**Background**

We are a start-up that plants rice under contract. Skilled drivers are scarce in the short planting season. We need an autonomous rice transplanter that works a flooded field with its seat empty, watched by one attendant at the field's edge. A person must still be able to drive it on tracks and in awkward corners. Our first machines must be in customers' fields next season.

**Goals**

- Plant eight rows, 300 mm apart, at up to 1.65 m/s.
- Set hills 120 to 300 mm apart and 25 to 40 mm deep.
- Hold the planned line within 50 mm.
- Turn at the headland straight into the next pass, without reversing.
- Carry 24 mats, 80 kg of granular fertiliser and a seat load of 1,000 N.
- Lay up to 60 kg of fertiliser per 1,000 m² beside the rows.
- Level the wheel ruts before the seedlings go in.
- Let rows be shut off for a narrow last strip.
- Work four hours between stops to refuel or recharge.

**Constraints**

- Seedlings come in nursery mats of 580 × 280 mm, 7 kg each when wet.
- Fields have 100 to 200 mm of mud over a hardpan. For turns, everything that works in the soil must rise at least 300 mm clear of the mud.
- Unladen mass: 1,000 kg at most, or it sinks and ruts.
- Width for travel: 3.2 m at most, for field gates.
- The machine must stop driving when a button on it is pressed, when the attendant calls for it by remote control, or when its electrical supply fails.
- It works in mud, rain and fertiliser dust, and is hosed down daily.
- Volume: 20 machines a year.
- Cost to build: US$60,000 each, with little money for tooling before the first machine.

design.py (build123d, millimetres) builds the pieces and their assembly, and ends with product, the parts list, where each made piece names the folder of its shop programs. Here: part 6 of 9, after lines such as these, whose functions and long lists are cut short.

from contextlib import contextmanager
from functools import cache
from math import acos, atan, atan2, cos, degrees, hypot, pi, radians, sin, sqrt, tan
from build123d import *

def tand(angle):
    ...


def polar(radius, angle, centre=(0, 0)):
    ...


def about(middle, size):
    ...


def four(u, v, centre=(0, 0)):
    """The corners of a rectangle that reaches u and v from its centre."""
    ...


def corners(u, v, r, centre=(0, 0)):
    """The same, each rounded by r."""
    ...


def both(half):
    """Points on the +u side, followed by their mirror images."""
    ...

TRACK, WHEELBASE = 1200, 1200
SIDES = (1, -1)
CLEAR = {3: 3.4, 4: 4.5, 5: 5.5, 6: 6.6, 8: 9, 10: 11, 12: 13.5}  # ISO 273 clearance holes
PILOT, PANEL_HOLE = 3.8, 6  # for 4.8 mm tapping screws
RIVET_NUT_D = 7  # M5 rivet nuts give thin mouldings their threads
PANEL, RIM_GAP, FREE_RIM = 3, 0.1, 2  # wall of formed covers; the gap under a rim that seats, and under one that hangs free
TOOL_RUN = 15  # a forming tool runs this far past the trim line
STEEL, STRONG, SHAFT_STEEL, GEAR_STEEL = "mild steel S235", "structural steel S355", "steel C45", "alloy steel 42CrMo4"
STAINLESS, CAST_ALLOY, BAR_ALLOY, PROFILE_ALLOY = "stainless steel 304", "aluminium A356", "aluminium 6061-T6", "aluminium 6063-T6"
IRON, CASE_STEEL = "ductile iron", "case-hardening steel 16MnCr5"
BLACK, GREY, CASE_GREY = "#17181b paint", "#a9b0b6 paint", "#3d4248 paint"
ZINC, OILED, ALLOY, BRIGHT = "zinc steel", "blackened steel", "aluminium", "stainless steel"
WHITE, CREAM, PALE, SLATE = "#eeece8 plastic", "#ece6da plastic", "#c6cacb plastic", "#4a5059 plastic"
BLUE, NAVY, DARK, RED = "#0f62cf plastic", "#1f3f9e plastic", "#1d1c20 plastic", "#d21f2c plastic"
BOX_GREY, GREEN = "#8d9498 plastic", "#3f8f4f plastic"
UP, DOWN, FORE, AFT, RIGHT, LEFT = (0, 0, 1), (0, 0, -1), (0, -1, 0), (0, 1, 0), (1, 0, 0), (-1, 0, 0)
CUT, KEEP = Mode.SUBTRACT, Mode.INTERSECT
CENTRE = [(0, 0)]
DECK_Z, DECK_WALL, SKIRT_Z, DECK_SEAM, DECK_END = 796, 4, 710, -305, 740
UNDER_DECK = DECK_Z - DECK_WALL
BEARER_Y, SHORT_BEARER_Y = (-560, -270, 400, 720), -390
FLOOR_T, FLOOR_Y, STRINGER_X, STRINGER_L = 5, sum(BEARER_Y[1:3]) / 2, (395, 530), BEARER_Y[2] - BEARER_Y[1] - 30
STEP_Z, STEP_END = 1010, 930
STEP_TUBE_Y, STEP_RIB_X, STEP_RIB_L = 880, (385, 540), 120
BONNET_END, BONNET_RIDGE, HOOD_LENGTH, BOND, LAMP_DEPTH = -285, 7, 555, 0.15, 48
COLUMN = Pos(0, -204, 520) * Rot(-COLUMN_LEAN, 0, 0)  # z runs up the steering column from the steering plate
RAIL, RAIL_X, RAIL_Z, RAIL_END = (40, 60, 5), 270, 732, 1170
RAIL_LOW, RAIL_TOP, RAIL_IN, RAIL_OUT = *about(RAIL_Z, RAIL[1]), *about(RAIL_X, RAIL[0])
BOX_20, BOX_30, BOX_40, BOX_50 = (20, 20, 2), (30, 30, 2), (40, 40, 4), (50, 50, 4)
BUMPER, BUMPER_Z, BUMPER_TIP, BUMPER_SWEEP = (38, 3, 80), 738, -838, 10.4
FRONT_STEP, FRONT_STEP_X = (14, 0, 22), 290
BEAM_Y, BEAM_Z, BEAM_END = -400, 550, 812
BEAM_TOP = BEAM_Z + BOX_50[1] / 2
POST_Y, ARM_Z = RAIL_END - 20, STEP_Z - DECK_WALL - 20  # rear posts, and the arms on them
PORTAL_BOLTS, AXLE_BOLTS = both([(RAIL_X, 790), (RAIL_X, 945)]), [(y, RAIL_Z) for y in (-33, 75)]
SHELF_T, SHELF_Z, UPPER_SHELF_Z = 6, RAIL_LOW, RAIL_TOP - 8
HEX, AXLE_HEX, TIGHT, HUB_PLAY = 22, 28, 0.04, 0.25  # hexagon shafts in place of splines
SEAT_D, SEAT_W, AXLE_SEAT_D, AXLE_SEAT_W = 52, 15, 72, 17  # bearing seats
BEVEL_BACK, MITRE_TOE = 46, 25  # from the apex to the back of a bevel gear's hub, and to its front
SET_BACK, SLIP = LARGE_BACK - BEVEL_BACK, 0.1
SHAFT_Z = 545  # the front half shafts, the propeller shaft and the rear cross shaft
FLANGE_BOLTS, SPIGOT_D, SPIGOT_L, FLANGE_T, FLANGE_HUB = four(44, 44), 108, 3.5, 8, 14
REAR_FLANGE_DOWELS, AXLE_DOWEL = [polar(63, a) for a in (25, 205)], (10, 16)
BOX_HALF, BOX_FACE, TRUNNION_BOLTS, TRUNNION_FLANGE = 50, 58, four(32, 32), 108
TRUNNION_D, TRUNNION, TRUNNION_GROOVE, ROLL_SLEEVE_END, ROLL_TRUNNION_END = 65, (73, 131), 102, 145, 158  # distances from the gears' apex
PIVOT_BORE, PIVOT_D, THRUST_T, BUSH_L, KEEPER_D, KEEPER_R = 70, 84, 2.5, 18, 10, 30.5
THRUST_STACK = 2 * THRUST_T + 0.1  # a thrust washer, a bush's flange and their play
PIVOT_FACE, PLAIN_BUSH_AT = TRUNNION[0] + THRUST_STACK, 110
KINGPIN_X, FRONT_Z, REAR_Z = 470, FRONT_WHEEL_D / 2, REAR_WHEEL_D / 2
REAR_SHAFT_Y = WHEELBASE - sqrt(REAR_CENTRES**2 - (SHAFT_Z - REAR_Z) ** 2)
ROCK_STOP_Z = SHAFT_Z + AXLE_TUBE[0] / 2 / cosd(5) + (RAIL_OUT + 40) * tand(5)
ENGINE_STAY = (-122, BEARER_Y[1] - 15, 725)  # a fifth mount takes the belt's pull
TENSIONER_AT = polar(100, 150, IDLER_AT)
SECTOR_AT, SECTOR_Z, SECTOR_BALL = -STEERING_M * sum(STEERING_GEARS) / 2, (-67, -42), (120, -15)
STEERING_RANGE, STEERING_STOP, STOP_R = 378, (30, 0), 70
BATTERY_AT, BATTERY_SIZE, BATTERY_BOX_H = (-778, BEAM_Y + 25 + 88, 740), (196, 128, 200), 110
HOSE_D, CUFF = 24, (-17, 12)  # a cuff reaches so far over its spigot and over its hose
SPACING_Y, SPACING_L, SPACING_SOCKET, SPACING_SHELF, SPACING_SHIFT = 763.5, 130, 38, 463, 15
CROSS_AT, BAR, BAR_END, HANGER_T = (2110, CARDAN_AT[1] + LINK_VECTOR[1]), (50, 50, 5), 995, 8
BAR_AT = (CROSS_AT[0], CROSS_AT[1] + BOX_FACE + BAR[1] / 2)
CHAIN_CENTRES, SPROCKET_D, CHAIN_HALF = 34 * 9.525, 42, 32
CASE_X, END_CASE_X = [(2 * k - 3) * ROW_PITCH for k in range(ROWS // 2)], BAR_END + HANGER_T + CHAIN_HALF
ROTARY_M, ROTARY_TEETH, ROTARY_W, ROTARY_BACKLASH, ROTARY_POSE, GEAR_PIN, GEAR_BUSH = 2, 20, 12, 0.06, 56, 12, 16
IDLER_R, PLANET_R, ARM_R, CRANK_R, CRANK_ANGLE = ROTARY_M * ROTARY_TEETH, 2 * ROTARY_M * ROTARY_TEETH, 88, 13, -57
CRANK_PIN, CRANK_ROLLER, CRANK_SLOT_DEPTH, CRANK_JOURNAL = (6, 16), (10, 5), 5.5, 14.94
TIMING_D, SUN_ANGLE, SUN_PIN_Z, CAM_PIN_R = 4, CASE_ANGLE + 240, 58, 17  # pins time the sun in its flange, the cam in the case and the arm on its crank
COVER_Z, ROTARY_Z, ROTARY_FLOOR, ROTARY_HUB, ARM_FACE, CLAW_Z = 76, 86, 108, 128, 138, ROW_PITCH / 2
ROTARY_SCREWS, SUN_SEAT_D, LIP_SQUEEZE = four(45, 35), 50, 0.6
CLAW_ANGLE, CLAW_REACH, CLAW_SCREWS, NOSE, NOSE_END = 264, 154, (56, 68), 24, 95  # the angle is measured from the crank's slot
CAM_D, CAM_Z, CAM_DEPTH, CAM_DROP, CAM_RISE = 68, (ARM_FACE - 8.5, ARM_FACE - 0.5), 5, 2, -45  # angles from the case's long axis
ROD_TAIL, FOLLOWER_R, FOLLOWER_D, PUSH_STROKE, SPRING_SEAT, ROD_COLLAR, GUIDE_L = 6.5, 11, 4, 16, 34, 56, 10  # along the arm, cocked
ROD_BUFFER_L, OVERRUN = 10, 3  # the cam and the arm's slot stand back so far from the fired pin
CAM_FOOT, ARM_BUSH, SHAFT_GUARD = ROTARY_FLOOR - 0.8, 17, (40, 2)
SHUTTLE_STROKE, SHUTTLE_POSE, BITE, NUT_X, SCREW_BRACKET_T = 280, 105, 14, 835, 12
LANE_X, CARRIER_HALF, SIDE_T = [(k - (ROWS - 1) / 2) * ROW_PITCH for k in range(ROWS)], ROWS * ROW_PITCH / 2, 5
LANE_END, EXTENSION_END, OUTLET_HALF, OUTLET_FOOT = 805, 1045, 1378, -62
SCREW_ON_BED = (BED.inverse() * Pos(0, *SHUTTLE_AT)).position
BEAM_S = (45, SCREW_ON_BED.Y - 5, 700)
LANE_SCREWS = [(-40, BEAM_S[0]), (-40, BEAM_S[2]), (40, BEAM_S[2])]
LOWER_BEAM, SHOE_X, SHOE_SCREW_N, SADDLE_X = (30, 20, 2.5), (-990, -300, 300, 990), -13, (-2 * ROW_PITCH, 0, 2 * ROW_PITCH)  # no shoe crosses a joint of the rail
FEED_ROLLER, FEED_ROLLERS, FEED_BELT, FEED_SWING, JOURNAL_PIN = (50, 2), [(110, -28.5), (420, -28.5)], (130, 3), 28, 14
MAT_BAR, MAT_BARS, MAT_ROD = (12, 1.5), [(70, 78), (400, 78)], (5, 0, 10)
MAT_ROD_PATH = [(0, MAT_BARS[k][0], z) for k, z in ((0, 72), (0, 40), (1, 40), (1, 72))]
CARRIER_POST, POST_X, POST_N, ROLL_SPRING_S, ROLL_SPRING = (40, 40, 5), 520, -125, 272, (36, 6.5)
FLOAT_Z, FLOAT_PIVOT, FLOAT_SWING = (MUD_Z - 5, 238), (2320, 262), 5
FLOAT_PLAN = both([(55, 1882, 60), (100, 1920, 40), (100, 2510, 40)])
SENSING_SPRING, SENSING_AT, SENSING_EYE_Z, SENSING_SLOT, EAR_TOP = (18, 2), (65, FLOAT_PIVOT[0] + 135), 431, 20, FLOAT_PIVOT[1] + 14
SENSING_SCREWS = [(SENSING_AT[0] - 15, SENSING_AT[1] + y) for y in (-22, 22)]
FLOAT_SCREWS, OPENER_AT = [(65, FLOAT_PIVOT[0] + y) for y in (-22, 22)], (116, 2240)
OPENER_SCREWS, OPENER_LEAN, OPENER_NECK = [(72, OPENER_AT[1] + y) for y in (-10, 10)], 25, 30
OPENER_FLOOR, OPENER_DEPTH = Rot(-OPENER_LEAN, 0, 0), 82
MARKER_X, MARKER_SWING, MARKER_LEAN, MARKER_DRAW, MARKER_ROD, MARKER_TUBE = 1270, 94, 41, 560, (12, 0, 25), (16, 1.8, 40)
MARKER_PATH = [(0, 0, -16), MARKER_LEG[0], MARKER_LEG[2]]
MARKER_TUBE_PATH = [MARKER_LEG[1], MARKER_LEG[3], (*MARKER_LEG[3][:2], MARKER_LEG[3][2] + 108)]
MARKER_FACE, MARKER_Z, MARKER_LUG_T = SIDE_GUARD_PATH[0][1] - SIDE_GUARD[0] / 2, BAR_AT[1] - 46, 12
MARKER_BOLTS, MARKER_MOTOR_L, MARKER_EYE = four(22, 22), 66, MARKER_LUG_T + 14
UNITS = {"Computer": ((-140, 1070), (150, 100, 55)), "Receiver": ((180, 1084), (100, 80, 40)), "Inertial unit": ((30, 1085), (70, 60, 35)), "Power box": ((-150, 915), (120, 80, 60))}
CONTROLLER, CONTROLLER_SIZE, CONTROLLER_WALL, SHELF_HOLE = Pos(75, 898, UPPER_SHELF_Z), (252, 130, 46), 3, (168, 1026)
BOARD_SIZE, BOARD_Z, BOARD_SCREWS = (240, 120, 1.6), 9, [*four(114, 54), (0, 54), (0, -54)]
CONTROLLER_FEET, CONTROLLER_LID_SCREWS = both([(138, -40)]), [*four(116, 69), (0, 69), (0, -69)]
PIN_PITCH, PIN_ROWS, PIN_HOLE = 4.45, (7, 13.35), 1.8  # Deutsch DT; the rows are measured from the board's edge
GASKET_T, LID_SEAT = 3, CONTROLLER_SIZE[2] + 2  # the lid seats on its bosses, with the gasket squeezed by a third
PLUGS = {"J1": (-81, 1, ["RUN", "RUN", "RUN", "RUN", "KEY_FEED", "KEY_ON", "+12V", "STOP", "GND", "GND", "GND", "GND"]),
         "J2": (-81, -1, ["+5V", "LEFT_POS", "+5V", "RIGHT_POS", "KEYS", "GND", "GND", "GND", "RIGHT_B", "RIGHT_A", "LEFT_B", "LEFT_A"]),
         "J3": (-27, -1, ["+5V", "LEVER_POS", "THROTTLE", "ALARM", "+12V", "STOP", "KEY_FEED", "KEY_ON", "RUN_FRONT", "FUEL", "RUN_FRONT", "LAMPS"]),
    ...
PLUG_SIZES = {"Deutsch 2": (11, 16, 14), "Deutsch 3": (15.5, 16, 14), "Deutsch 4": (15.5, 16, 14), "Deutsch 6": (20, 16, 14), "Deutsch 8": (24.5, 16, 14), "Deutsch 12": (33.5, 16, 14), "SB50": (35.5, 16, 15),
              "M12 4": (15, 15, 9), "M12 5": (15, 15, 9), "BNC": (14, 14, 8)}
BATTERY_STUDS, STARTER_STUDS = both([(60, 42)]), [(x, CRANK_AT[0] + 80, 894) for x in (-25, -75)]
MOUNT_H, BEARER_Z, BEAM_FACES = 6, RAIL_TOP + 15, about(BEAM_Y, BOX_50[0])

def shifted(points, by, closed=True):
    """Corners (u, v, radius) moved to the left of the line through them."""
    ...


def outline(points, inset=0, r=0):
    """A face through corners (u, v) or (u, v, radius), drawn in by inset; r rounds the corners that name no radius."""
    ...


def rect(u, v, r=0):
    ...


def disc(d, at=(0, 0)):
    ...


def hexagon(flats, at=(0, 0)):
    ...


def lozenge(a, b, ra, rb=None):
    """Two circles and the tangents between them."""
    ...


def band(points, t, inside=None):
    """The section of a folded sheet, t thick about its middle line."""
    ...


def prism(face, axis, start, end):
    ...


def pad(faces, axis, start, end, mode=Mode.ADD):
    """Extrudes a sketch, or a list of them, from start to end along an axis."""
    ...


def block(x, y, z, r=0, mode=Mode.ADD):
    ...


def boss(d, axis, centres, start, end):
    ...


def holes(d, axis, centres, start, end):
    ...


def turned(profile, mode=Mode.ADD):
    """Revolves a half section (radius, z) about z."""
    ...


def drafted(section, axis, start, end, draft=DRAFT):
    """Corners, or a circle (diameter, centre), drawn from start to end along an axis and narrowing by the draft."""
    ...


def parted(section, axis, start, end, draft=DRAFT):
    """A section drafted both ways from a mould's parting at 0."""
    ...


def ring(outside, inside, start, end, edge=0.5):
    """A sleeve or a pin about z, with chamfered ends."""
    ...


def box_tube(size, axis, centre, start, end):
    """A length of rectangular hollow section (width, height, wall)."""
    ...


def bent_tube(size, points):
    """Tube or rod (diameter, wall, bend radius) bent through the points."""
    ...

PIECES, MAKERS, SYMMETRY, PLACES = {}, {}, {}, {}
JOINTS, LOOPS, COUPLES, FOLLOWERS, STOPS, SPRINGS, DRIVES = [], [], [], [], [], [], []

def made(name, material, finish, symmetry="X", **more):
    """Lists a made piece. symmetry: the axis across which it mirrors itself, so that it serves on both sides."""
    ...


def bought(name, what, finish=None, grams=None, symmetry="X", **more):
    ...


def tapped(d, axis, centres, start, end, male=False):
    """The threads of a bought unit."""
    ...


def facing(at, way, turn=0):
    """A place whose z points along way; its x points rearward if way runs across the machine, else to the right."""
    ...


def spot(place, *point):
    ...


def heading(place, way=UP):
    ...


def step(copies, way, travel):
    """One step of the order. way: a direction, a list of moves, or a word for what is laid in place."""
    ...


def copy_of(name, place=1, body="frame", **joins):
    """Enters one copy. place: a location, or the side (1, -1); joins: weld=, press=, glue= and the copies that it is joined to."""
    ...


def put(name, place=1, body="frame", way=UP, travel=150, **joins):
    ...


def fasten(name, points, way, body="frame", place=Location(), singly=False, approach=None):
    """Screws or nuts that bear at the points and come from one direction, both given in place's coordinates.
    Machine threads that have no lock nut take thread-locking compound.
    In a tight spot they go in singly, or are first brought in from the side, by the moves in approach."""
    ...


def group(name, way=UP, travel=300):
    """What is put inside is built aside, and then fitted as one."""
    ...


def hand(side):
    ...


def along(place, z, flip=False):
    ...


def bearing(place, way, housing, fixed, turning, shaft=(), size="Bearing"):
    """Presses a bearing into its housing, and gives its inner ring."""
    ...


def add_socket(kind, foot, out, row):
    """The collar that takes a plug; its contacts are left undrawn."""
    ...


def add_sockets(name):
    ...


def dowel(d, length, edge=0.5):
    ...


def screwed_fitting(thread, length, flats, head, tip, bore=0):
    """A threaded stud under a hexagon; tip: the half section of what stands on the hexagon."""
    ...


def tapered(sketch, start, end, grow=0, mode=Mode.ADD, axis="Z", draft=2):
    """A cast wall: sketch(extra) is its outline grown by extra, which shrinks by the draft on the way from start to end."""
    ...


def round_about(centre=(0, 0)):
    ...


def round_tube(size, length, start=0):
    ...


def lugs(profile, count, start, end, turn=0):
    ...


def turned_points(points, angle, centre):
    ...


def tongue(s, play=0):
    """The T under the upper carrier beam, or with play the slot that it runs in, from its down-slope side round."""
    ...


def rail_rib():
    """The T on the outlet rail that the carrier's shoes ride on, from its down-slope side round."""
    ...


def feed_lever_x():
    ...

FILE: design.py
@bought("Planet pin", "hardened dowel pin ISO 8734, 12 m6 x 22", "steel", 19)
def make_planet_pin():
    return dowel(GEAR_PIN + 0.02, 22)


@bought("Idler collar", "hardened distance ring 12 x 16 x 8", "steel", 5)
def make_idler_collar():
    with BuildPart() as collar:
        ring(GEAR_BUSH, GEAR_PIN, 0, 8, 0.3)
    return collar.part


@made("Crank roller", "bearing steel 100Cr6", "steel")
def make_crank_roller():
    """Rolls in the crank's slot, in the case's grease: 1150 MPa of contact at 310 rpm. Its pin bears 120 MPa of bending, 220 when the row clutch lets go."""
    with BuildPart() as roller:
        ring(CRANK_ROLLER[0] - 0.02, 0, 0, CRANK_ROLLER[1], 0.3)
        holes(CRANK_PIN[0] + 0.03, "Z", CENTRE, 0, CRANK_ROLLER[1])
    return roller.part


@bought("Timing pin", "hardened dowel pin ISO 8734, 4 m6 x 12", "steel", 1.2)
def make_timing_pin():
    return dowel(TIMING_D + 0.01, 12)


def crank_face():
    return ROTARY_Z + ROTARY_W + 1


def crank_slot():
    return lozenge((CRANK_R - ARM_R + PLANET_R - 0.5, 0), (32, 0), CRANK_ROLLER[0] / 2)


@made("Arm crank", CASE_STEEL, "steel")
def make_arm_crank():
    low, high, seat, end, tight = crank_face(), ROTARY_FLOOR - 1, ARM_FACE, ARM_FACE + NOSE, 6 + TIGHT / 4
    with BuildPart() as crank:
        turned([(0, low), (24, low), (24, high), (CRANK_JOURNAL / 2, high), (CRANK_JOURNAL / 2, seat), (tight, seat), (tight, end - 0.5), (tight - 0.5, end), (0, end)])
        pad(crank_slot(), "Z", low, low + CRANK_SLOT_DEPTH, CUT)
        holes(TIMING_D, "X", [(0, CLAW_Z)], -NOSE, NOSE)
    return crank.part


def rotary_outline(radius):
    return lozenge((-ARM_R, 0), (ARM_R, 0), radius)


def rotary_flange(extra):
    return outline(both([(55, -42, 8), (64, -33, 8), (ARM_R + 33, -33, 32), (ARM_R + 33, 33, 32), (64, 33, 8), (55, 42, 8)]), -extra)


def rotary_casting(stock=0):
    with BuildPart() as case:
        tapered(rotary_flange, ROTARY_Z - stock, ROTARY_Z + 8, 1)
        tapered(rotary_outline, ROTARY_Z + 8, ROTARY_FLOOR + 5, 30.4)
        tapered(round_about(), ROTARY_FLOOR + 5, ROTARY_HUB, 21)
        for s in SIDES:
            tapered(round_about((s * IDLER_R, 0)), ROTARY_FLOOR + 5, ROTARY_HUB - 3, 12)
            tapered(round_about((s * ARM_R, 0)), ROTARY_FLOOR + 5, CAM_Z[0] + stock, 22)
        tapered(rotary_outline, ROTARY_Z - stock, ROTARY_FLOOR, 26, CUT)
    return case.part


@made("Rotary case", CAST_ALLOY, ALLOY)
def make_rotary_case():
    with BuildPart() as case:
        add(rotary_casting())
        holes(20, "Z", both([(ARM_R, 0)]), ROTARY_Z, ARM_FACE)
        holes(GEAR_PIN, "Z", both([(IDLER_R, 0)]), ROTARY_Z, COVER_Z + 40.5)
        holes(TIMING_D, "Z", four(ARM_R, CAM_PIN_R), CAM_Z[0] - 7, CAM_Z[0])  # for left and right cams
        holes(CLEAR[5], "Z", ROTARY_SCREWS, ROTARY_Z, ROTARY_Z + 8)
        pad(hexagon(HEX - TIGHT), "Z", ROTARY_Z, ARM_FACE, CUT)
    return case.part


@made("Rotary cover", BAR_ALLOY, ALLOY)
def make_rotary_cover():
    with BuildPart() as cover:
        pad(rotary_flange(1) - disc(32.4), "Z", COVER_Z, ROTARY_Z)
        holes(GEAR_PIN, "Z", both([(IDLER_R, 0), (PLANET_R, 0)]), 0, ROTARY_Z)
        holes(5, "Z", ROTARY_SCREWS, 0, ROTARY_Z)
    return cover.part


def cam_sleeve_blank():
    r, foot, bore = 10 + TIGHT / 2, CAM_FOOT, ARM_BUSH / 2
    with BuildPart() as blank:
        turned([(bore, foot), (r - 0.5, foot), (r, foot + 0.5), (r, CAM_Z[0]), (CAM_D / 2, CAM_Z[0]), (CAM_D / 2, CAM_Z[1]), (bore, CAM_Z[1])])
    return blank.part


def cam_track(side):
    """The wall that draws the push rod back on the way up, holds it from the mat to the mud, and drops it there onto its buffer."""
    low, throw = FOLLOWER_R + FOLLOWER_D / 2, PUSH_STROKE + OVERRUN
    high, drop, rise = low + throw, side * CAM_DROP, side * CAM_RISE
    foot = drop - side * degrees(atan(3 / (high - 3)))
    corner = polar(high - 3, foot)
    arcs = [(polar(high - 3, drop), polar(3, foot + side * 45, corner), polar(high, foot)),
            (polar(high, foot), polar(high, (foot + rise) / 2), polar(high, rise)),
            (polar(high, rise), polar((high + low) / 2, rise - side * 90, polar(throw / 2, rise)), polar(low, rise + 180)),
            (polar(low, rise + 180), polar(low, drop + side * 60), polar(low, drop))]
    return Face(Wire([*[Edge.make_three_point_arc(*arc) for arc in arcs], Edge.make_line(arcs[-1][-1], arcs[0][0])]))


def cam_sleeve(side):
    """The arm's bearing, with the drop cam sunk in its face."""
    with BuildPart() as cam:
        add(cam_sleeve_blank())
        pad(cam_track(side), "Z", CAM_Z[1] - CAM_DEPTH, CAM_Z[1], CUT)
        holes(TIMING_D, "Z", [(0, side * CAM_PIN_R)], *CAM_Z)
    return cam.part


@made("Left cam sleeve", GEAR_STEEL, "steel")
def make_left_cam_sleeve():
    return cam_sleeve(1)


@made("Right cam sleeve", GEAR_STEEL, "steel")
def make_right_cam_sleeve():
    return cam_sleeve(-1)


@bought("Arm bush", "wrapped bronze bush ISO 3547, 15 x 17 x 25", "bronze", 10, material="phosphor bronze")
def make_arm_bush():
    with BuildPart() as bush:
        ring(ARM_BUSH + TIGHT, 15, CAM_FOOT, CAM_FOOT + 25, 0.3)
    return bush.part


def follower_slot():
    return lozenge((FOLLOWER_R - 0.5, 0), (FOLLOWER_R + PUSH_STROKE + OVERRUN, 0), FOLLOWER_D / 2 + 0.1)


def arm_pin_place(side):
    """The cross hole for two timing pins lies along the crank's slot."""
    return Rot(0, 0, -side * CLAW_ANGLE) * facing((-NOSE / 2, 0, CLAW_Z), RIGHT)


def planting_arm(side):
    with BuildPart() as arm:
        pad(rect((-NOSE / 2, NOSE_END), about(0, NOSE), 2), "Z", *about(CLAW_Z, NOSE))
        boss(CAM_D + 15, "Z", CENTRE, ARM_FACE, ARM_FACE + 3)  # the V-ring's face
        web = (sqrt((CAM_D / 2 + 7.5 + 9) ** 2 - (NOSE / 2 + 9) ** 2), NOSE / 2 + 9)
        pad([outline([(0, 0), (web[0], 0), (web[0], s * web[1])]) - disc(18, (web[0], s * web[1])) for s in SIDES], "Z", ARM_FACE, ARM_FACE + 3)
        holes(12, "Z", CENTRE, ARM_FACE, 200)
        holes(14, "X", [(0, CLAW_Z)], NOSE_END - GUIDE_L - 4.5, NOSE_END)
        holes(12.5, "X", [(0, CLAW_Z)], SPRING_SEAT, NOSE_END)
        add(facing((SPRING_SEAT, 0, CLAW_Z), LEFT) * Solid.make_cone(6.25, 0, 3.75), mode=CUT)
        holes(8, "X", [(0, CLAW_Z)], 0, NOSE_END)
        pad(follower_slot(), "Z", ARM_FACE, CLAW_Z - 3, CUT)
        add(arm_pin_place(side) * prism(disc(TIMING_D), "Z", -1, NOSE + 1), mode=CUT)
        holes(4, "Y", [(x, CLAW_Z) for x in CLAW_SCREWS], 0, -side * NOSE)
    return arm.part


@made("Left planting arm", BAR_ALLOY, ALLOY)
def make_left_planting_arm():
    return planting_arm(1)


@made("Right planting arm", BAR_ALLOY, ALLOY)
def make_right_planting_arm():
    return planting_arm(-1)


@bought("Rod guide", "threaded bronze guide bush M14 x 1.5, bore 8, with wiper", "bronze", 16, threads=tapped(14, "Z", CENTRE, 0, -GUIDE_L, True))
def make_rod_guide():
    return screwed_fitting(14, GUIDE_L, 17, 4, [(6, 4), (5, 6)], 8)


@bought("Rod buffer", "polyurethane spring tube 90 Shore A, 7.8 x 11.5 x 10", "#c9722a rubber", 0.7, material="TPU")
def make_rod_buffer():
    """Grips the rod, ahead of its collar. 210 N/mm: it takes the shot's 0.5 J in 2.3 mm, with 480 N on the rod's collar and none on the follower pin."""
    return round_tube((11.5, 1.85), ROD_BUFFER_L)


@made("Claw", "stainless steel 420", BRIGHT)
def make_claw():
    """Its slot lets it be reset for wear."""
    with BuildPart() as claw:
        pad(outline([(x, CLAW_Z + z) for z, x in both([(8, 45), (8, CLAW_REACH - 38), (7, CLAW_REACH), (5, CLAW_REACH), (3, CLAW_REACH - 42)])], r=0.8), "Y", 0, 3)
        pad(lozenge((CLAW_SCREWS[0] - 4, CLAW_Z), (CLAW_SCREWS[1] + 2, CLAW_Z), CLEAR[4] / 2), "Y", 0, 3, CUT)
    return claw.part


def fork_back():
    return CLAW_REACH - PUSH_STROKE - 3


@made("Push rod", STAINLESS, BRIGHT)
def make_push_rod():
    """z is measured from the arm's axis, cocked."""
    r, collar, end = 3.96, ROD_COLLAR + 3, fork_back()
    with BuildPart() as rod:
        turned([(0, ROD_TAIL), (r - 0.4, ROD_TAIL), (r, ROD_TAIL + 0.4), (r, ROD_COLLAR), (6, ROD_COLLAR), (6, collar), (r, collar), (r, end - 0.4), (r - 0.4, end), (0, end)])
        holes(FOLLOWER_D, "Y", [(0, FOLLOWER_R)], -5, 5)
    return rod.part


@made("Push fork", STAINLESS, BRIGHT)
def make_push_fork():
    """Its tongue runs between the tines, and strikes the seedling off flush with their tips."""
    blade = NOSE / 2
    with BuildPart() as fork:
        pad(outline([(u, v) for v, u in both([(6.5, -5), (6.5, blade - 0.4), (3, blade - 0.4), (3, blade + 3)])], r=0.8), "Z", 0, 3)
    return fork.part


@bought("Follower pin", "hardened dowel pin ISO 8734, 4 m6 x 20", "steel", 2)
def make_follower_pin():
    return dowel(FOLLOWER_D + 0.01, 20)


@made("Push rod spring", "spring steel", "steel")
def make_push_rod_spring():
    """Shot peened; 35 N cocked and 18 N fired: the stroke takes 9 ms."""
    return round_tube((11.5, 1.1), ROD_COLLAR - SPRING_SEAT)


# ======== Seedling carrier

def carrier_beam_section():
    return outline([(-15, -PANEL), (-15, -23), *tongue(0), (15, -23), (15, -PANEL)]) - rect((-12.5, 12.5), (-20.5, -5.5), 2)


@made("Carrier beam", PROFILE_ALLOY, ALLOY)
def make_carrier_beam():
    with BuildPart() as beam:
        pad(carrier_beam_section(), "X", -CARRIER_HALF, CARRIER_HALF)
        holes(PILOT, "Z", [(x + u, 0) for x in LANE_X for u, _ in LANE_SCREWS[1:]], -10, 0)
    return beam.part


@made("Lower beam", PROFILE_ALLOY, ALLOY)
def make_lower_beam():
    with BuildPart() as tube:
        box_tube(LOWER_BEAM, "X", (BEAM_S[0], SHOE_SCREW_N), -CARRIER_HALF, CARRIER_HALF)
        holes(PILOT, "Z", [(x + LANE_SCREWS[0][0], BEAM_S[0]) for x in LANE_X], -10, 0)
        holes(PILOT, "Y", [(x, SHOE_SCREW_N) for x in SHOE_X], BEAM_S[0], BEAM_S[0] + 15)
    return tube.part


@made("Carrier shoe", "PA12", WHITE)
def make_carrier_shoe():
    """A wearing piece: four short ones carry the carrier, so a bowed rail doesn't bind it."""
    s = BEAM_S[0]
    with BuildPart() as shoe:
        pad(outline([(s - 15, -36.5), (s + 20, -36.5), (s + 20, -5), (s + 15, -5), (s + 15, -23), (s - 15, -23)]), "X", -30, 30)
        pad(outline(rail_rib(), -0.3), "X", -30, 30, CUT)
        holes(PANEL_HOLE, "Y", [(0, SHOE_SCREW_N)], s, s + 20)
    return shoe.part


@made("Roller saddle", "PA12", DARK)
def make_roller_saddle():
    """Between the lanes: carries both rollers, and holds them apart against the belts."""
    (low, n), (high, _), r = *FEED_ROLLERS, FEED_ROLLER[0] / 2 + 0.25
    with BuildPart() as saddle:
        pad(outline([(low - 12, -62), (high + 12, -62), (high + 12, -18), (low - 12, -18)], r=3), "X", -8, 8)
        pad([*[disc(2 * r, centre) for centre in FEED_ROLLERS], rect(about(BEAM_S[1], 30.2), (-40, 0)), rect(about(BEAM_S[1], 14), (-62, -54)),
             *[rect(about(s, 2 * r), (n, 0)) for s in (low, high)], rect((low + 40, BEAM_S[1] - 30), (-52, -28), 8)], "X", -8, 8, CUT)
        holes(PANEL_HOLE, "Z", [(0, BEAM_S[1])], -62, -40)
    return saddle.part


@made("Shuttle beam", PROFILE_ALLOY, ALLOY)
def make_shuttle_beam():
    with BuildPart() as beam:
        box_tube(BOX_30, "X", (BEAM_S[1], -25), -CARRIER_HALF, CARRIER_HALF)
        holes(PILOT, "Y", [(x - NUT_X, -25) for x in (-8, 8)], 0, BEAM_S[1])
        holes(PILOT, "Z", [(x, BEAM_S[1]) for x in SADDLE_X], -40, -25)
    return beam.part


def feed_stop():
    return FEED_ROLLERS[0][0] + 7.5, FEED_ROLLERS[0][1] + 38


@made("Carrier side", BAR_ALLOY, ALLOY)
def make_carrier_side():
    x = (CARRIER_HALF, CARRIER_HALF + SIDE_T)
    with BuildPart() as side:
        pad(outline([(26, -21), (72, -21), (72, -60), (455, -60), (520, -21), (LANE_END, -21), (LANE_END, 44), (480, 44), (415, 94), (55, 94), (26, 44)], r=4), "X", *x)
        holes(46.3, "X", FEED_ROLLERS, *x)
        holes(MAT_BAR[0] - 2 * TIGHT, "X", MAT_BARS, *x)
        holes(5, "X", [feed_stop()], *x)
    return side.part


def lane_line():
    """The middle of a lane's wall, across it."""
    low = -PANEL / 2
    return both([(148, 44), (141, low, 9), (118, low), (112, 4), (106, low), (92, low), (86, 4), (80, low)])


def lane_form():
    """The room in a lane, run on past its ends and its top."""
    (a, low, _), (b, high) = lane_line()[1], lane_line()[0]
    line = [(b + (b - a) * TOOL_RUN / (high - low), high + TOOL_RUN), *lane_line()[1:-1]]
    inside = shifted([(*p, 4.5)[:3] for p in [*line, (-line[0][0], line[0][1])]], -PANEL / 2, False)
    return prism(outline([(*inside[0][:2], 0), *inside[1:-1], (*inside[-1][:2], 0)]), "Y", 0, LANE_END + TOOL_RUN)


@made("Lane", "ASA", WHITE)
def make_lane():
    with BuildPart() as lane:
        pad(band(lane_line(), PANEL, 3), "Y", 23, LANE_END)
        block((-160, 160), (0, 900), (42, 60), mode=CUT)
        block(about(0, FEED_BELT[0] + 0.6), (FEED_ROLLERS[0][0] - 25, FEED_ROLLERS[1][0] + 25), (-PANEL, 0), 9, CUT)
        holes(PANEL_HOLE, "Z", LANE_SCREWS, -PANEL, 0)
    return lane.part


@made("Lane extension", "PP", "#1b2a55 plastic")
def make_lane_extension():
    with BuildPart() as plate:
        pad(outline(both([(72, BEAM_S[2] - 18), (72, LANE_END + 4), (148, LANE_END + 4), (148, EXTENSION_END)]), r=8), "Z", 0, 6)
        pad([rect(about(49 * (k - 2.5), 32), (LANE_END + 26, EXTENSION_END - 16), 6) for k in range(6)], "Z", 0, 6, CUT)
        holes(PANEL_HOLE, "Z", LANE_SCREWS[1:], 0, 6)
    return plate.part


@made("Feed roller", PROFILE_ALLOY, ALLOY)
def make_feed_roller():
    with BuildPart() as roller:
        add(round_tube(FEED_ROLLER, 2 * CARRIER_HALF - 1, 0.5 - CARRIER_HALF))
        holes(5, "Y", [(0, s * (CARRIER_HALF - JOURNAL_PIN)) for s in SIDES], -25, 25)
    return roller.part


@bought("Journal pin", "ISO2338 5x50")
def make_journal_pin():
    with BuildPart() as pin:
        ring(5, 0, 0, 50, 0.5)
    return pin.part


@made("Roller journal", "acetal (POM)", DARK)
def make_roller_journal():
    with BuildPart() as journal:
        turned([(0, -25), (22, -25), (23.03, -24), (23.03, SIDE_T + 3), (8, SIDE_T + 3), (8, SIDE_T + 16), (7.5, SIDE_T + 16.5), (0, SIDE_T + 16.5)])
        holes(5, "Y", [(0, -JOURNAL_PIN)], -25, 25)
    return journal.part


@bought("Feed belt", "elastic studded rubber belt 130 x 3, 762 long inside, laced", "black rubber", 380)
def make_feed_belt():
    """Stretched 2 per cent over the rollers: 40 N in each strand."""
    r = FEED_ROLLER[0] / 2
    with BuildPart() as belt:
        pad(lozenge(*FEED_ROLLERS, r + FEED_BELT[1] + 0.5) - lozenge(*FEED_ROLLERS, r), "X", *about(0, FEED_BELT[0]))
    return belt.part


FREEWHEEL = "indexing freewheel 30 N m, bore 16, with lever, return spring and backstop"


@bought("Feed lever", FREEWHEEL, ZINC, 140)
def make_feed_lever():
    with BuildPart() as lever:
        pad(disc(40) + lozenge((0, 42), (0, -55), 5) - disc(26.2), "X", *feed_lever_x())
        holes(32.2, "X", CENTRE, *about(sum(feed_lever_x()) / 2, 6.2))
    return lever.part


@bought("Freewheel hub", FREEWHEEL, "steel", 30)
def make_freewheel_hub():
    with BuildPart() as hub:
        pad(disc(26) - disc(16 - TIGHT), "X", *feed_lever_x())
        pad(disc(32) - disc(26), "X", *about(sum(feed_lever_x()) / 2, 6))
    return hub.part


@made("Mat bar", STAINLESS, BRIGHT)
def make_mat_bar():
    return round_tube(MAT_BAR, 2 * (CARRIER_HALF + SIDE_T), -CARRIER_HALF - SIDE_T)


@made("Mat rod", STAINLESS, BRIGHT)
def make_mat_rod():
    with BuildPart() as rod:
        bent_tube(MAT_ROD, MAT_ROD_PATH)
    return rod.part


SHUTTLE = "self-reversing lead screw, crossed grooves, 28 mm lead, 280 mm stroke, with follower nut"


@bought("Shuttle screw", SHUTTLE, "steel", 2100)
def make_shuttle_screw():
    low, high = about(NUT_X, SHUTTLE_STROKE + 40)
    with BuildPart() as screw:
        pad(hexagon(HEX), "Z", POST_X + 20 + SCREW_BRACKET_T + 2, END_CASE_X + CHAIN_HALF)
        turned([(0, low - 5), (17, low - 5), (17, low), (14, low), (14, high), (17, high), (17, high + 5), (0, high + 5)])
    return screw.part


@bought("Shuttle nut", SHUTTLE, "bronze", 420, threads=tapped(5, "Y", both([(8, 25)]), -20, -8))
def make_shuttle_nut():
    with BuildPart() as nut:
        pad(rect((-20, 20), (-20, 34), 3) - disc(28.2), "X", -20, 20)
        holes(5, "Y", both([(8, 25)]), -20, -8)
    return nut.part


@made("Shuttle link", STEEL, ZINC)
def make_shuttle_link():
    face, nut = BEAM_S[1] - 15, SCREW_ON_BED.Z + 25
    with BuildPart() as link:
        pad(rect((-17, 17), (nut - 9, -12), 4), "Y", face - 6, face)
        holes(CLEAR[5], "Y", both([(8, nut), (8, -25)]), face - 6, face)
    return link.part


# ======== Floats and line markers

def float_form(wall=0):
    low, high = FLOAT_Z
    with BuildPart() as body:
        pad(outline(FLOAT_PLAN, wall), "Z", low, high)
        pad(outline([(1850, low + 26), (1980, low, 200), (2530, low), (2530, high), (1850, high)], wall), "X", -150, 150, KEEP)
        fillet([e for face in body.faces() if abs(face.normal_at().Z) < 0.01 for e in face.edges() if abs(e.tangent_at().Z) < 0.9], 8 - wall)
    return body.part


@made("Float", "HDPE", DARK)
def make_float():
    with BuildPart() as body:
        add(float_form())
        add(float_form(4), mode=CUT)
        holes(RIVET_NUT_D, "Z", FLOAT_SCREWS + both(OPENER_SCREWS) + SENSING_SCREWS, FLOAT_Z[1] - 5, FLOAT_Z[1])
    return body.part


@made("Sensing spring", STAINLESS, BRIGHT)
def make_sensing_spring():
    """Pulls the middle float's tail up with 50 to 90 N: 7 to 12 N m nose down, where 30 mm of water lifts the nose with 4.6."""
    return round_tube(SENSING_SPRING, SENSING_EYE_Z - 20 - EAR_TOP)


@bought("Rivet nut", "closed-end knurled rivet nut M5, stainless, for 4 mm walls", BRIGHT, 3, threads=tapped(5, "Z", CENTRE, 0, -15), set=True)
def make_rivet_nut():
    r = RIVET_NUT_D / 2
    with BuildPart() as nut:
        turned([(0, -15), (2.5, -15), (2.5, 0), (r, 0), (r, -4.2), (r + 2, -4.2), (r + 2, -5.5), (r, -5.5), (r, -17), (0, -17)])
    return nut.part


@bought("Lock nut", "ISO4035 M8")
def make_lock_nut():
    with BuildPart() as nut:
        pad(hexagon(13) - disc(8), "Z", 0, 4)
    return nut.part


@bought("Float sensor", "inclination sensor 9-36 V 0.5 W, CANopen, IP68", DARK, 110)
def make_float_sensor():
    """On the middle float, which lies level at the right depth and hangs nose down above it: its angle against the inertial unit's tells the controller to raise or lower the planter."""
    y, top = OPENER_AT[1], FLOAT_Z[1]
    with BuildPart() as case:
        block((-88, -44), (y - 20, y + 76), (top, top + 4), 5)
        block((-88, -44), (y + 24, y + 76), (top, top + 22), 5)
        holes(CLEAR[5], "Z", [(-x, y) for x, y in OPENER_SCREWS], top, top + 4)
        add_sockets("Float sensor")
    return case.part


@made("Float ear", STAINLESS, BRIGHT)
def make_float_ear():
    x, z = CHAIN_HALF + 2 * HANGER_T + 0.15 + 2 - FLOAT_SCREWS[0][0], FLOAT_Z[1] + 2
    with BuildPart() as ear:
        pad(band([(12, z), (x, z), (x, EAR_TOP)], 4, 4), "Y", -32, 32)
        holes(8, "X", [(0, FLOAT_PIVOT[1])], -30, 0)
        holes(PANEL_HOLE, "Z", [(0, y - FLOAT_PIVOT[0]) for _, y in FLOAT_SCREWS], 0, z + 2)
    return ear.part


def opener_bores():
    return [drafted((HOSE_D - 5, (s * OPENER_AT[0], 0)), "Z", OPENER_NECK, -OPENER_DEPTH) for s in SIDES]


@cache
def opener_form():
    with BuildPart() as bridge:
        add(drafted(corners(OPENER_AT[0] + 18, 20, 8, (0, -3)), "Z", -20, 30, 1))
        add(OPENER_FLOOR * prism(disc(400), "Z", 0, 4), mode=KEEP)
        add(drafted(four(OPENER_SCREWS[0][0] - 10, 1.4), "Z", 2, 14))
        for x in about(0, 2 * OPENER_AT[0]):
            add(parted((HOSE_D + 0.3, (x, 0)), "Z", -OPENER_DEPTH, OPENER_NECK))
            nose = [Pos(x, 0, z) * outline(both([(t - 0.3, -reach), (t, -10)])).outer_wire() for z, reach, t in ((-OPENER_DEPTH, 14, 1), (24, 22, 2.2))]
            add(Solid.make_loft(nose, ruled=True) - OPENER_FLOOR * prism(disc(400), "Z", 2, 60))
            add(drafted(four(6, 8, (x, 10)), "Z", -OPENER_DEPTH, -25, 3), mode=CUT)
    return bridge.part


@made("Opener", "PP", DARK)
def make_opener():
    """A bridge over the float with a shoe on each side, which cuts a furrow beside its row.
    The shoes are open at the back, so that mud can't plug them and the air gets out."""
    with BuildPart() as opener:
        add(opener_form())
        add(opener_bores(), mode=CUT)
        add([OPENER_FLOOR * prism(disc(PANEL_HOLE, (x, y - OPENER_AT[1])), "Z", 0, 4) for x, y in both(OPENER_SCREWS)], mode=CUT)
    return opener.part


@made("Marker lug", BAR_ALLOY, ALLOY)
def make_marker_lug():
    centre = (MARKER_X, MARKER_Z)
    with BuildPart() as lug:
        pad(rect(about(MARKER_X, 70), (MARKER_Z - 35, BAR_AT[1] + 12), 8) - disc(32, centre), "Y", MARKER_FACE - MARKER_LUG_T, MARKER_FACE)
        holes(CLEAR[6], "Y", turned_points(MARKER_BOLTS, 0, centre), MARKER_FACE - MARKER_LUG_T, MARKER_FACE)
    return lug.part


MARKER_MOTOR = "sealed worm gear motor 12 V 1.5 A, 15 N m at 4 rpm, self-locking, with CAN drive and position sensor"


@bought("Marker motor", MARKER_MOTOR, BLACK, 750, threads=tapped(6, "Z", MARKER_BOLTS, 0, -21))
def make_marker_motor():
    with BuildPart() as case:
        block((-MARKER_MOTOR_L, 31), (-31, 31), (-50, 0), 8)
        boss(40, "Z", [(-40, 0)], -85, -50)
        holes(30.2, "Z", CENTRE, -40, 0)
        holes(6, "Z", MARKER_BOLTS, -21, 0)
        add_sockets("Marker motor")
    return case.part


@bought("Marker motor shaft", MARKER_MOTOR, BRIGHT, 300, threads=tapped(6, "Z", CENTRE, MARKER_EYE + 16, MARKER_EYE + 5))
def make_marker_motor_shaft():
    """The arm goes through its cross bore, and a bolt in its end locks it."""
    with BuildPart() as shaft:
        ring(30, 0, -39.7, MARKER_EYE + 16)
        holes(MARKER_ROD[0] + 0.1, "Y", [(0, MARKER_EYE)], -15, 15)
        holes(6, "Z", CENTRE, MARKER_EYE, MARKER_EYE + 16)
    return shaft.part


@made("Marker arm", STRONG, ZINC)
def make_marker_arm():
    with BuildPart() as arm:
        bent_tube(MARKER_ROD, MARKER_PATH)
    return arm.part


@made("Marker tube", STEEL, ZINC)
def make_marker_tube():
    with BuildPart() as tube:
        bent_tube(MARKER_TUBE, MARKER_TUBE_PATH)
    return tube.part


@made("Marker clamp", STEEL, ZINC)
def make_marker_clamp():
    with BuildPart() as collar:
        ring(28, MARKER_ROD[0] + 0.2, 0, 16)
        holes(6, "X", [(0, 8)], 0, 14)
    return collar.part


@bought("Shaft collar", "slit clamp collar 16 x 30 x 10, stainless", BRIGHT, 38)
def make_shaft_collar():
    with BuildPart() as collar:
        ring(30, MARKER_TUBE[0], 0, 10)
        block((0, 15), (-0.6, 0.6), (0, 10), mode=CUT)
    return collar.part


@made("Marker wheel", "PA12", DARK)
def make_marker_wheel():
    with BuildPart() as wheel:
        pad([disc(170) - disc(162), disc(30)], "Z", -24, 0)
        lugs([(10, -2), (110, -2), (110, 2), (10, 2)], 8, -24, 0)
        holes(MARKER_TUBE[0] + 0.5, "Z", CENTRE, -24, 0)
    return wheel.part


# ======== Electrics

def unit_feet(name):
    (x, y), (w, _, _) = UNITS[name]
    return [(x + s * (w / 2 + 9), y) for s in SIDES]


@made("Upper shelf", STEEL, BLACK)
def make_upper_shelf():
    with BuildPart() as shelf:
        block((-RAIL_IN, RAIL_IN), (822, 1125), (UPPER_SHELF_Z - SHELF_T, UPPER_SHELF_Z))
        holes(5, "Z", [p for name in UNITS for p in unit_feet(name)] + [spot(CONTROLLER, *p, 0)[:2] for p in CONTROLLER_FEET], 0, UPPER_SHELF_Z)
        holes(32, "Z", [SHELF_HOLE], 0, UPPER_SHELF_Z)
    return shelf.part


def sealed_unit(name):
    (x, y), (w, length, h) = UNITS[name]
    with BuildPart() as case:
        block(about(x, w), about(y, length), (UPPER_SHELF_Z, UPPER_SHELF_Z + h), 6)
        block(about(x, w + 34), about(y, 30), (UPPER_SHELF_Z, UPPER_SHELF_Z + 4), 4)
        holes(CLEAR[5], "Z", unit_feet(name), UPPER_SHELF_Z, UPPER_SHELF_Z + 4)
        add_sockets(name)
    return case.part


@bought("Computer", "fanless vehicle computer 9-36 V 15 W, two CAN ports, radio for the remote control, IP67", "#2b2c30 paint", 1100)
def make_computer():
    return sealed_unit("Computer")


@bought("Receiver", "RTK GNSS receiver 10 Hz with modem, 12 V 3 W, CAN, IP67", "#d9b310 paint", 450)
def make_receiver():
    return sealed_unit("Receiver")


@bought("Inertial unit", "inertial measurement unit 9-36 V 1 W, CAN, IP67", "#d2601a paint", 150)
def make_inertial_unit():
    return sealed_unit("Inertial unit")


@bought("Power box", "sealed fuse and relay box 12 V: ignition relay, 60 A main fuse, branch fuses, 70 A stop relay, and remote-stop receiver with its own contact in that relay's coil circuit, which opens on call or when the signal is lost and closes only by hand at the transmitter", DARK, 650)
def make_power_box():
    return sealed_unit("Power box")


@bought("Battery", "lead-acid starter battery 12 V 45 Ah, M6 studs, with terminal fuse", DARK, 11000)
def make_battery():
    w, length, h = BATTERY_SIZE
    with BuildPart() as battery:
        block(about(0, w), about(0, length), (0, h), 6)
        chamfer(battery.edges().filter_by(Plane.XY), 3)
        block(about(0, w + 6), about(0, length + 6), (5, 14), 9)  # hold-down ledge
        block(about(0, w - 40), about(0, length - 36), (0, 6), 6, CUT)
        boss(18, "Z", BATTERY_STUDS, h, h + 4)
        boss(6, "Z", BATTERY_STUDS, h, h + 16)
    return battery.part


@bought("Stop button", "emergency stop button 22 mm, normally closed, 12 V 6 A", RED, 60, threads=tapped(22, "Z", CENTRE, 0, -14, True))
def make_stop_button():
    with BuildPart() as button:
        turned([(0, -35), (11, -35), (11, 0), (15, 0), (15, 6), (9, 6), (9, 16), (20, 16), (20, 26, 6), (0, 28)])
        add_sockets("Stop button")
    return button.part

@bought("Key switch", "sealed ignition key switch 22 mm: off, run, start, 12 V 4 A", BOX_GREY, 70, threads=tapped(22, "Z", CENTRE, 0, -14, True))
def make_key_switch():
    with BuildPart() as switch:
        turned([(0, -35), (11, -35), (11, 0), (15, 0), (14, 6), (0, 6)])
        pad(rect((-11, 11), (4, 28), 6), "Y", -2, 2)
        add_sockets("Key switch")
    return switch.part


@bought("Keypad", "sealed six-key pad with resistor ladder, 5 V, on a 22 mm bush", DARK, 90, threads=tapped(22, "Z", CENTRE, 0, -14, True))
def make_keypad():
    """Raise, lower, plant, automatic, racks and lamps."""
    with BuildPart() as unit:
        boss(22, "Z", CENTRE, -35, 0)
        block((-33, 33), (-22, 22), (0, 8), 6)
        boss(15, "Z", [(x, y) for x in (-20, 0, 20) for y in (-10, 10)], 8, 10)
        add_sockets("Keypad")
    return unit.part


@bought("Green dial", "sealed rotary switch 22 mm with knob, spring return, two ladder resistors, 5 V", GREEN, 45, threads=tapped(22, "Z", CENTRE, 0, -14, True))
def make_green_dial():
    """Sets the depth control for softer or harder mud."""
    with BuildPart() as dial:
        turned([(0, -35), (11, -35), (11, 0), (16, 0), (16, 3), (14, 4), (12, 26, 3), (0, 26)])
        holes(5, "Z", [polar(14, 45 * k) for k in range(8)], 8, 26)
        add_sockets("Green dial")
    return dial.part


@bought("Button nut", "ring nut M22 x 1 for panel mounting", DARK, 4, threads=tapped(22, "Z", CENTRE, 0, 6))
def make_button_nut():
    return round_tube((29, 3.5), 6)


def header_width(pins):
    return PLUG_SIZES[f"Deutsch {pins}"][0] + 6


def header(pins):
    """It stands on the board, with y out of the case's wall; its grooved flange is bedded in silicone in the wall's notch."""
    w, top = header_width(pins), CONTROLLER_SIZE[2] - BOARD_Z - BOARD_SIZE[2]
    with BuildPart() as body:
        block(about(0, w - 2), (-21, 0), (0, 26))
        block(about(0, w), (-CONTROLLER_WALL - 2, 2), (0, top))
        for lip in ((-CONTROLLER_WALL - 1.8, -CONTROLLER_WALL - BOND), (BOND, 2)):
            block(about(0, w + 4), lip, (-2, top))
        add_socket(*header_socket(pins))
    return body.part


def header_socket(pins):
    return f"Deutsch {pins}", (0, 2, 14), AFT, RIGHT


def header_pins(count):
    """From pin 1 on: the place along the board's edge, and in from it."""
    row = count // 2
    return [(PIN_PITCH * (min(k, count - 1 - k) - (row - 1) / 2), PIN_ROWS[k // row]) for k in range(count)]


@bought("Header 12", "sealed right-angle board header for a Deutsch DT plug, 12 ways, 13 A, keys A to D, IP67", DARK, 35)
def make_header_12():
    return header(12)


@bought("Header 6", "sealed right-angle board header for a Deutsch DT plug, 6 ways, 13 A, IP67", DARK, 22)
def make_header_6():
    return header(6)


@bought("Header 4", "sealed right-angle board header for a Deutsch DT plug, 4 ways, 13 A, IP67", DARK, 18)
def make_header_4():
    return header(4)


@made("Controller case", "PA12", DARK)
def make_controller_case():
    """Shut against spray and wash water by its headers and the lid's gasket; the screws stand outside the seal."""
    w, length, h = CONTROLLER_SIZE
    with BuildPart() as case:
        block(about(0, w), about(0, length), (0, h), 6)
        pad([lozenge((0, y), (x, y), 9) for x, y in CONTROLLER_FEET], "Z", 0, 4)
        pad([lozenge((x, 0), (x, y), 5) for x, y in CONTROLLER_LID_SCREWS], "Z", h - 18, h)
        boss(7.6, "Z", CONTROLLER_LID_SCREWS, h, LID_SEAT)
        pad(outline(four(w / 2, length / 2), CONTROLLER_WALL, 6), "Z", CONTROLLER_WALL, h, CUT)
        boss(8, "Z", BOARD_SCREWS, CONTROLLER_WALL, BOARD_Z)
        for x, edge, nets in PLUGS.values():
            notch = rect(about(x, header_width(len(nets)) + 2 * BOND), (BOARD_Z + BOARD_SIZE[2] - BOND, h))
            pad(notch, "Y", edge * (length / 2 - CONTROLLER_WALL), edge * length / 2, CUT)
        holes(CLEAR[5], "Z", CONTROLLER_FEET, 0, 4)
        holes(2.2, "Z", BOARD_SCREWS, 2.5, BOARD_Z)
        holes(PILOT, "Z", CONTROLLER_LID_SCREWS, h - 14, LID_SEAT)
    return case.part


@made("Controller gasket", "foam", "black rubber")
def make_controller_gasket():
    """Closed-cell EPDM, drawn at its free thickness."""
    w, length, _ = CONTROLLER_SIZE
    rim = four(w / 2, length / 2)
    with BuildPart() as gasket:
        pad(outline(rim, 0, 8) - outline(rim, 6, 8), "Z", LID_SEAT - GASKET_T, LID_SEAT)
    return gasket.part


@made("Controller lid", "aluminium 5052-H32", ALLOY)
def make_controller_lid():
    w, length, _ = CONTROLLER_SIZE
    with BuildPart() as lid:
        block(about(0, w + 4), about(0, length + 22), (LID_SEAT, LID_SEAT + PANEL), 6)
        holes(PANEL_HOLE, "Z", CONTROLLER_LID_SCREWS, LID_SEAT, LID_SEAT + PANEL)
    return lid.part


@made("Controller board", "FR4", "green")
def make_controller_board():
    w, length, t = BOARD_SIZE
    with BuildPart() as board:
        block(about(0, w), about(0, length), (0, t))
        holes(3.2, "Z", BOARD_SCREWS, 0, t)
        holes(PIN_HOLE, "Z", [(x + edge * u, edge * (length / 2 - v)) for x, edge, nets in PLUGS.values() for u, v in header_pins(len(nets))], 0, t)
    return board.part


@bought("Tie mount", "cable tie mount 16 x 16, weatherproof nylon, for bonding", DARK, 1, material="PA66")
def make_tie_mount():
    with BuildPart() as mount:
        block((-8, 8), (-8, 8), (0, 1.5), 2)
        pad(rect((-7, 7), (0, MOUNT_H)) - rect((-4, 4), (1.5, MOUNT_H - 1.5)), "Y", -3, 3)
    return mount.part


@bought("Board screw", "TAPPING 2.9x6.5")
def make_board_screw():
    with BuildPart() as screw:
        turned([(0, -6.5), (0.3, -6.5), (1.45, -4.2), (1.45, 0), (2.75, 0), (2.75, 1.4), (1.8, 2.4), (0, 2.4)])
    return screw.part


# ======== Assembly, from the frame outward

def fit_frame():
    """Welds the frame."""
    bumper = put("Bumper")
    rails = {s: put("Frame rail", s, way=AFT, weld=bumper) for s in SIDES}
    pair = list(rails.values())
    hangers = [put("Beam hanger", s, way=DOWN, weld=rails[s]) for s in SIDES]
    beam = put("Rack beam", way=DOWN, weld=hangers)
    plate = put("Steering plate", COLUMN, way=AFT, weld=beam)
    put("Bearing sleeve", COLUMN * Pos(0, SECTOR_AT, -32), way=heading(COLUMN, DOWN), weld=plate)
    put("Engine bed", travel=250, weld=beam)
    hanger = put("Axle hanger", way=DOWN, weld=pair)
    pivot = facing((0, REAR_SHAFT_Y - SET_BACK, SHAFT_Z), FORE, 180)
    sleeve = put("Pivot sleeve", pivot, way=AFT, weld=hanger)
    brace = put("Hanger beam", way=FORE, weld=[hanger, *pair])
    step([copy_of("Hanger rib", s, weld=[hanger, sleeve, brace]) for s in SIDES], FORE, 60)
    for y in (0, SPACING_SHELF):
        put("Lower shelf", Pos(0, y, 0), way=DOWN, weld=pair)
    put("Engine lug", facing((-RAIL_OUT - 8, TENSIONER_AT[0], RAIL_Z), RIGHT), way=LEFT, weld=rails[-1])
    stop = put("Steering stop", COLUMN * Pos(0, SECTOR_AT + STOP_R, 0), way=heading(COLUMN, DOWN), weld=plate)
    put("Upper shelf", weld=pair)
    bearers = [put("Deck bearer", Pos(0, y, 0), weld=pair) for y in BEARER_Y]
    put("Tank floor", weld=bearers[2:])
    put("Engine lug", facing((ENGINE_STAY[0], ENGINE_STAY[1] + 8, RAIL_TOP), FORE), way=[(0, 60, 0), (0, 0, 200)], weld=bearers[1])
    put("Belt guard", weld=[rails[-1], bearers[1]])
    hoops, arms = [], []
    for s in SIDES:
        put("Front step", Pos(s * FRONT_STEP_X, BUMPER_TIP + FRONT_STEP_X * tand(BUMPER_SWEEP), BUMPER_Z - BUMPER[0] / 2) * Rot(0, 0, s * BUMPER_SWEEP), way=DOWN, weld=bumper)
        put("Guard lug", s, way=FORE, weld=bumper)
        put("Short bearer", Pos(s * RAIL_IN, SHORT_BEARER_Y, UNDER_DECK) * Rot(0, 0, -90 * s), weld=rails[s])
        step([copy_of("Stringer", Pos(s * x, FLOOR_Y, UNDER_DECK - FLOOR_T), weld=bearers[1:3]) for x in STRINGER_X], UP, 100)
        put("Step rib", Pos(s * STRINGER_X[1], BEARER_Y[2] + 15, UNDER_DECK), weld=bearers[2])
        put("Beam hanger", Pos(s * (RAIL_OUT + 20) - RAIL_X, REAR_SHAFT_Y - BEAM_Y, ROCK_STOP_Z - BEAM_TOP), way=(s, 0, 0), weld=rails[s])
        post = put("Rear post", s, weld=rails[s])
        step([copy_of("Crush tube", facing((s * RAIL_IN, *p), (s, 0, 0)), weld=rails[s]) for p in AXLE_BOLTS], (s, 0, 0), 50)
        step([copy_of("Crush tube", facing((s * x, POST_Y - 20, z), AFT), weld=post) for x, z in PORTAL_BOLTS[:2]], AFT, 50)
        STOPS.append({"joint": "steering", "at": s * STEERING_RANGE, "between": ["Steering sector-1", stop]})
        put("Post stay", Pos(s * RAIL_X, POST_Y - 20, RAIL_TOP) * Rot(45, 0, 0) * Pos(0, 0, 100), way=(0, -1, 1), weld=[post, rails[s]])
        arms.append(put("Hopper arm", s, weld=post))
        hoops.append(put("Seat hoop", s, weld=bearers[2:]))
        weld_side_step(s, [put(name, s, way=DOWN, weld=rails[s]) for name in ("Front outrigger", "Rear outrigger")])
        weld_rack_post(s, beam)
    put("Sight lug", weld=bumper)
    put("Seat plate", weld=hoops)
    tube = put("Step tube", weld=arms)
    step([copy_of("Step rib", Pos(s * x, STEP_TUBE_Y - 15 - STEP_RIB_L, STEP_Z - DECK_WALL), weld=tube) for s in SIDES for x in STEP_RIB_X], UP, 100)
    fit_bushes(pivot, sleeve, "frame")


def axle_housing(tube, side, start, end, body):
    """Welds a tube between two flanges, from x = start outward to x = end."""
    out, y = (side, 0, 0), 0 if body == "frame" else REAR_SHAFT_Y
    turn = 0 if body == "frame" else -side * degrees(atan2(SHAFT_Z - REAR_Z, REAR_SHAFT_Y - WHEELBASE))
    pipe = put(tube, facing((side * (start + FLANGE_HUB), y, SHAFT_Z), out), body)
    if body == "frame":
        put("Axle bracket", side, way=out, weld=pipe)
    return [put("Axle flange" if body == "frame" else "Rear axle flange", facing((side * x, y, SHAFT_Z), (s * side, 0, 0), turn * (s < 0)), body, (-s * side, 0, 0), weld=pipe) for x, s in ((start, 1), (end, -1))]


def bolt_flange(flange, body, size="Bolt M8x20"):
    name, _, number = flange.rpartition("-")
    fasten(size, [(*p, FLANGE_HUB if body == "rear axle" else FLANGE_T) for p in FLANGE_BOLTS], UP, body, PLACES[name][int(number) - 1], singly=body == "rear axle")


def fit_trunnion(apex, way, body):
    place = along(facing(apex, way), SET_BACK)
    pivot = put("Trunnion", place, body, way)
    bolt_trunnion(place, pivot, body)


def bolt_trunnion(place, pivot, body):
    fasten("Bolt M8x20", [(*p, BOX_FACE + FLANGE_T) for p in TRUNNION_BOLTS], UP, body, place)
    put("Thrust washer", along(place, TRUNNION[0]), body, heading(place), 1000 if body == "rear axle" else 150, glue=pivot)


def fit_flanged_bush(mouth, housing, body):
    """mouth: z points into the bore."""
    bush = put("Flanged bush", mouth, body, heading(mouth, DOWN), 40, press=housing)
    put("Pivot seal", along(mouth, (THRUST_T - THRUST_STACK) / 2), body, heading(mouth, DOWN), 20, press=bush)


def fit_bushes(place, housing, body, end=None, nipple=PIVOT_D / 2):
    """Bushes, seals and grease nipple of the housing on the trunnion at place; with an end, it has a flange there too."""
    if end:
        fit_flanged_bush(along(place, end, True), housing, body)
    else:
        put("Plain bush", along(place, PLAIN_BUSH_AT), body, heading(place, DOWN), 70, press=housing)
    fit_flanged_bush(along(place, PIVOT_FACE), housing, body)
    fasten("Grease nipple", [(0, nipple, TRUNNION_GROOVE)], AFT, body, place)


def fit_dowels(points, z, case, body, place):
    """Dowels that stand half in the case's joint face, at z."""
    step([copy_of("Dowel", place * Pos(*p, z - 8), body, press=case) for p in points], heading(place), 20)


def fit_axle_dowels(points, face, housing, body="rear axle"):
    """Dowels that stand half out of a joint face of an axle; face: z points out of it."""
    step([copy_of("Axle dowel", face * Pos(*p, -AXLE_DOWEL[1] / 2), body, press=housing) for p in points], heading(face), 20)


def fit_plugs(place, body, drain, filler):
    """drain, filler: the middle of the hole's mouth and the way out, in place's coordinates."""
    for name, (point, way) in (("Drain plug", drain), ("Breather", filler)):
        fasten(name, [point], way, body, place)


def fit_pinion_cartridge(name, gear, fixed, turning, shaft, pivot=("Trunnion", TRUNNION[1]), mitre=None):
    """A trunnion with its two bearings and its mitre gear, whose place is gear; gives the gear and the shaft.
    mitre: a large gear, which doesn't pass the trunnion's seat and lies in the case already."""
    out, inward, back = heading(gear, DOWN), heading(gear), SET_BACK if mitre else 0
    place = along(facing(gear.position, out), back)
    with group(name, out, 200):
        pivot, end = put(pivot[0], place, fixed), pivot[1]
        rings = [bearing(along(gear, -z - back), way, pivot, fixed, turning) for z, way in ((BEVEL_BACK + 0.5 + SEAT_W, inward), (end, out))]
        shaft = put(shaft, along(gear, -26, True), turning, out, press=rings + [mitre] * bool(mitre))
        mitre = mitre or put("Mitre gear", gear, turning, inward, press=shaft)
    bolt_trunnion(place, pivot, fixed)
    return mitre, shaft


def fit_wheel(end, side, axle_place, axle, spokes):
    """Builds a wheel and pins it to its axle; axle_place lies at the hub's outer face."""
    body, out = f"{hand(side)} {end.lower()} wheel", (side, 0, 0)
    middle = facing((side * TRACK / 2, *tuple(axle_place.position)[1:]), out, -90 * side)
    with group(body, out):
        hub = put("Wheel hub", axle_place, body)
        places = [middle * Rot(0, 0, 360 * (k + 0.5) / spokes) * Rot(0, 90, 0) for k in range(spokes)]
        arms = [put(f"{end} spoke", at, body, heading(at), weld=hub) for at in places]
        hoop = put(f"{end} rim", middle, body, out, weld=arms)
        put(f"{end} tyre", middle, body, "poured", overmould=hoop)
    put("Hub pin", axle_place * facing((0, -30, -62), AFT), body, heading(axle_place, AFT), 70, press=[hub, axle])
    inner_end = along(axle_place, -200, True)
    put("Axle washer", inner_end, body, heading(inner_end), 20)
    fasten("Bolt M10x20", [(0, 0, 5)], UP, body, inner_end)
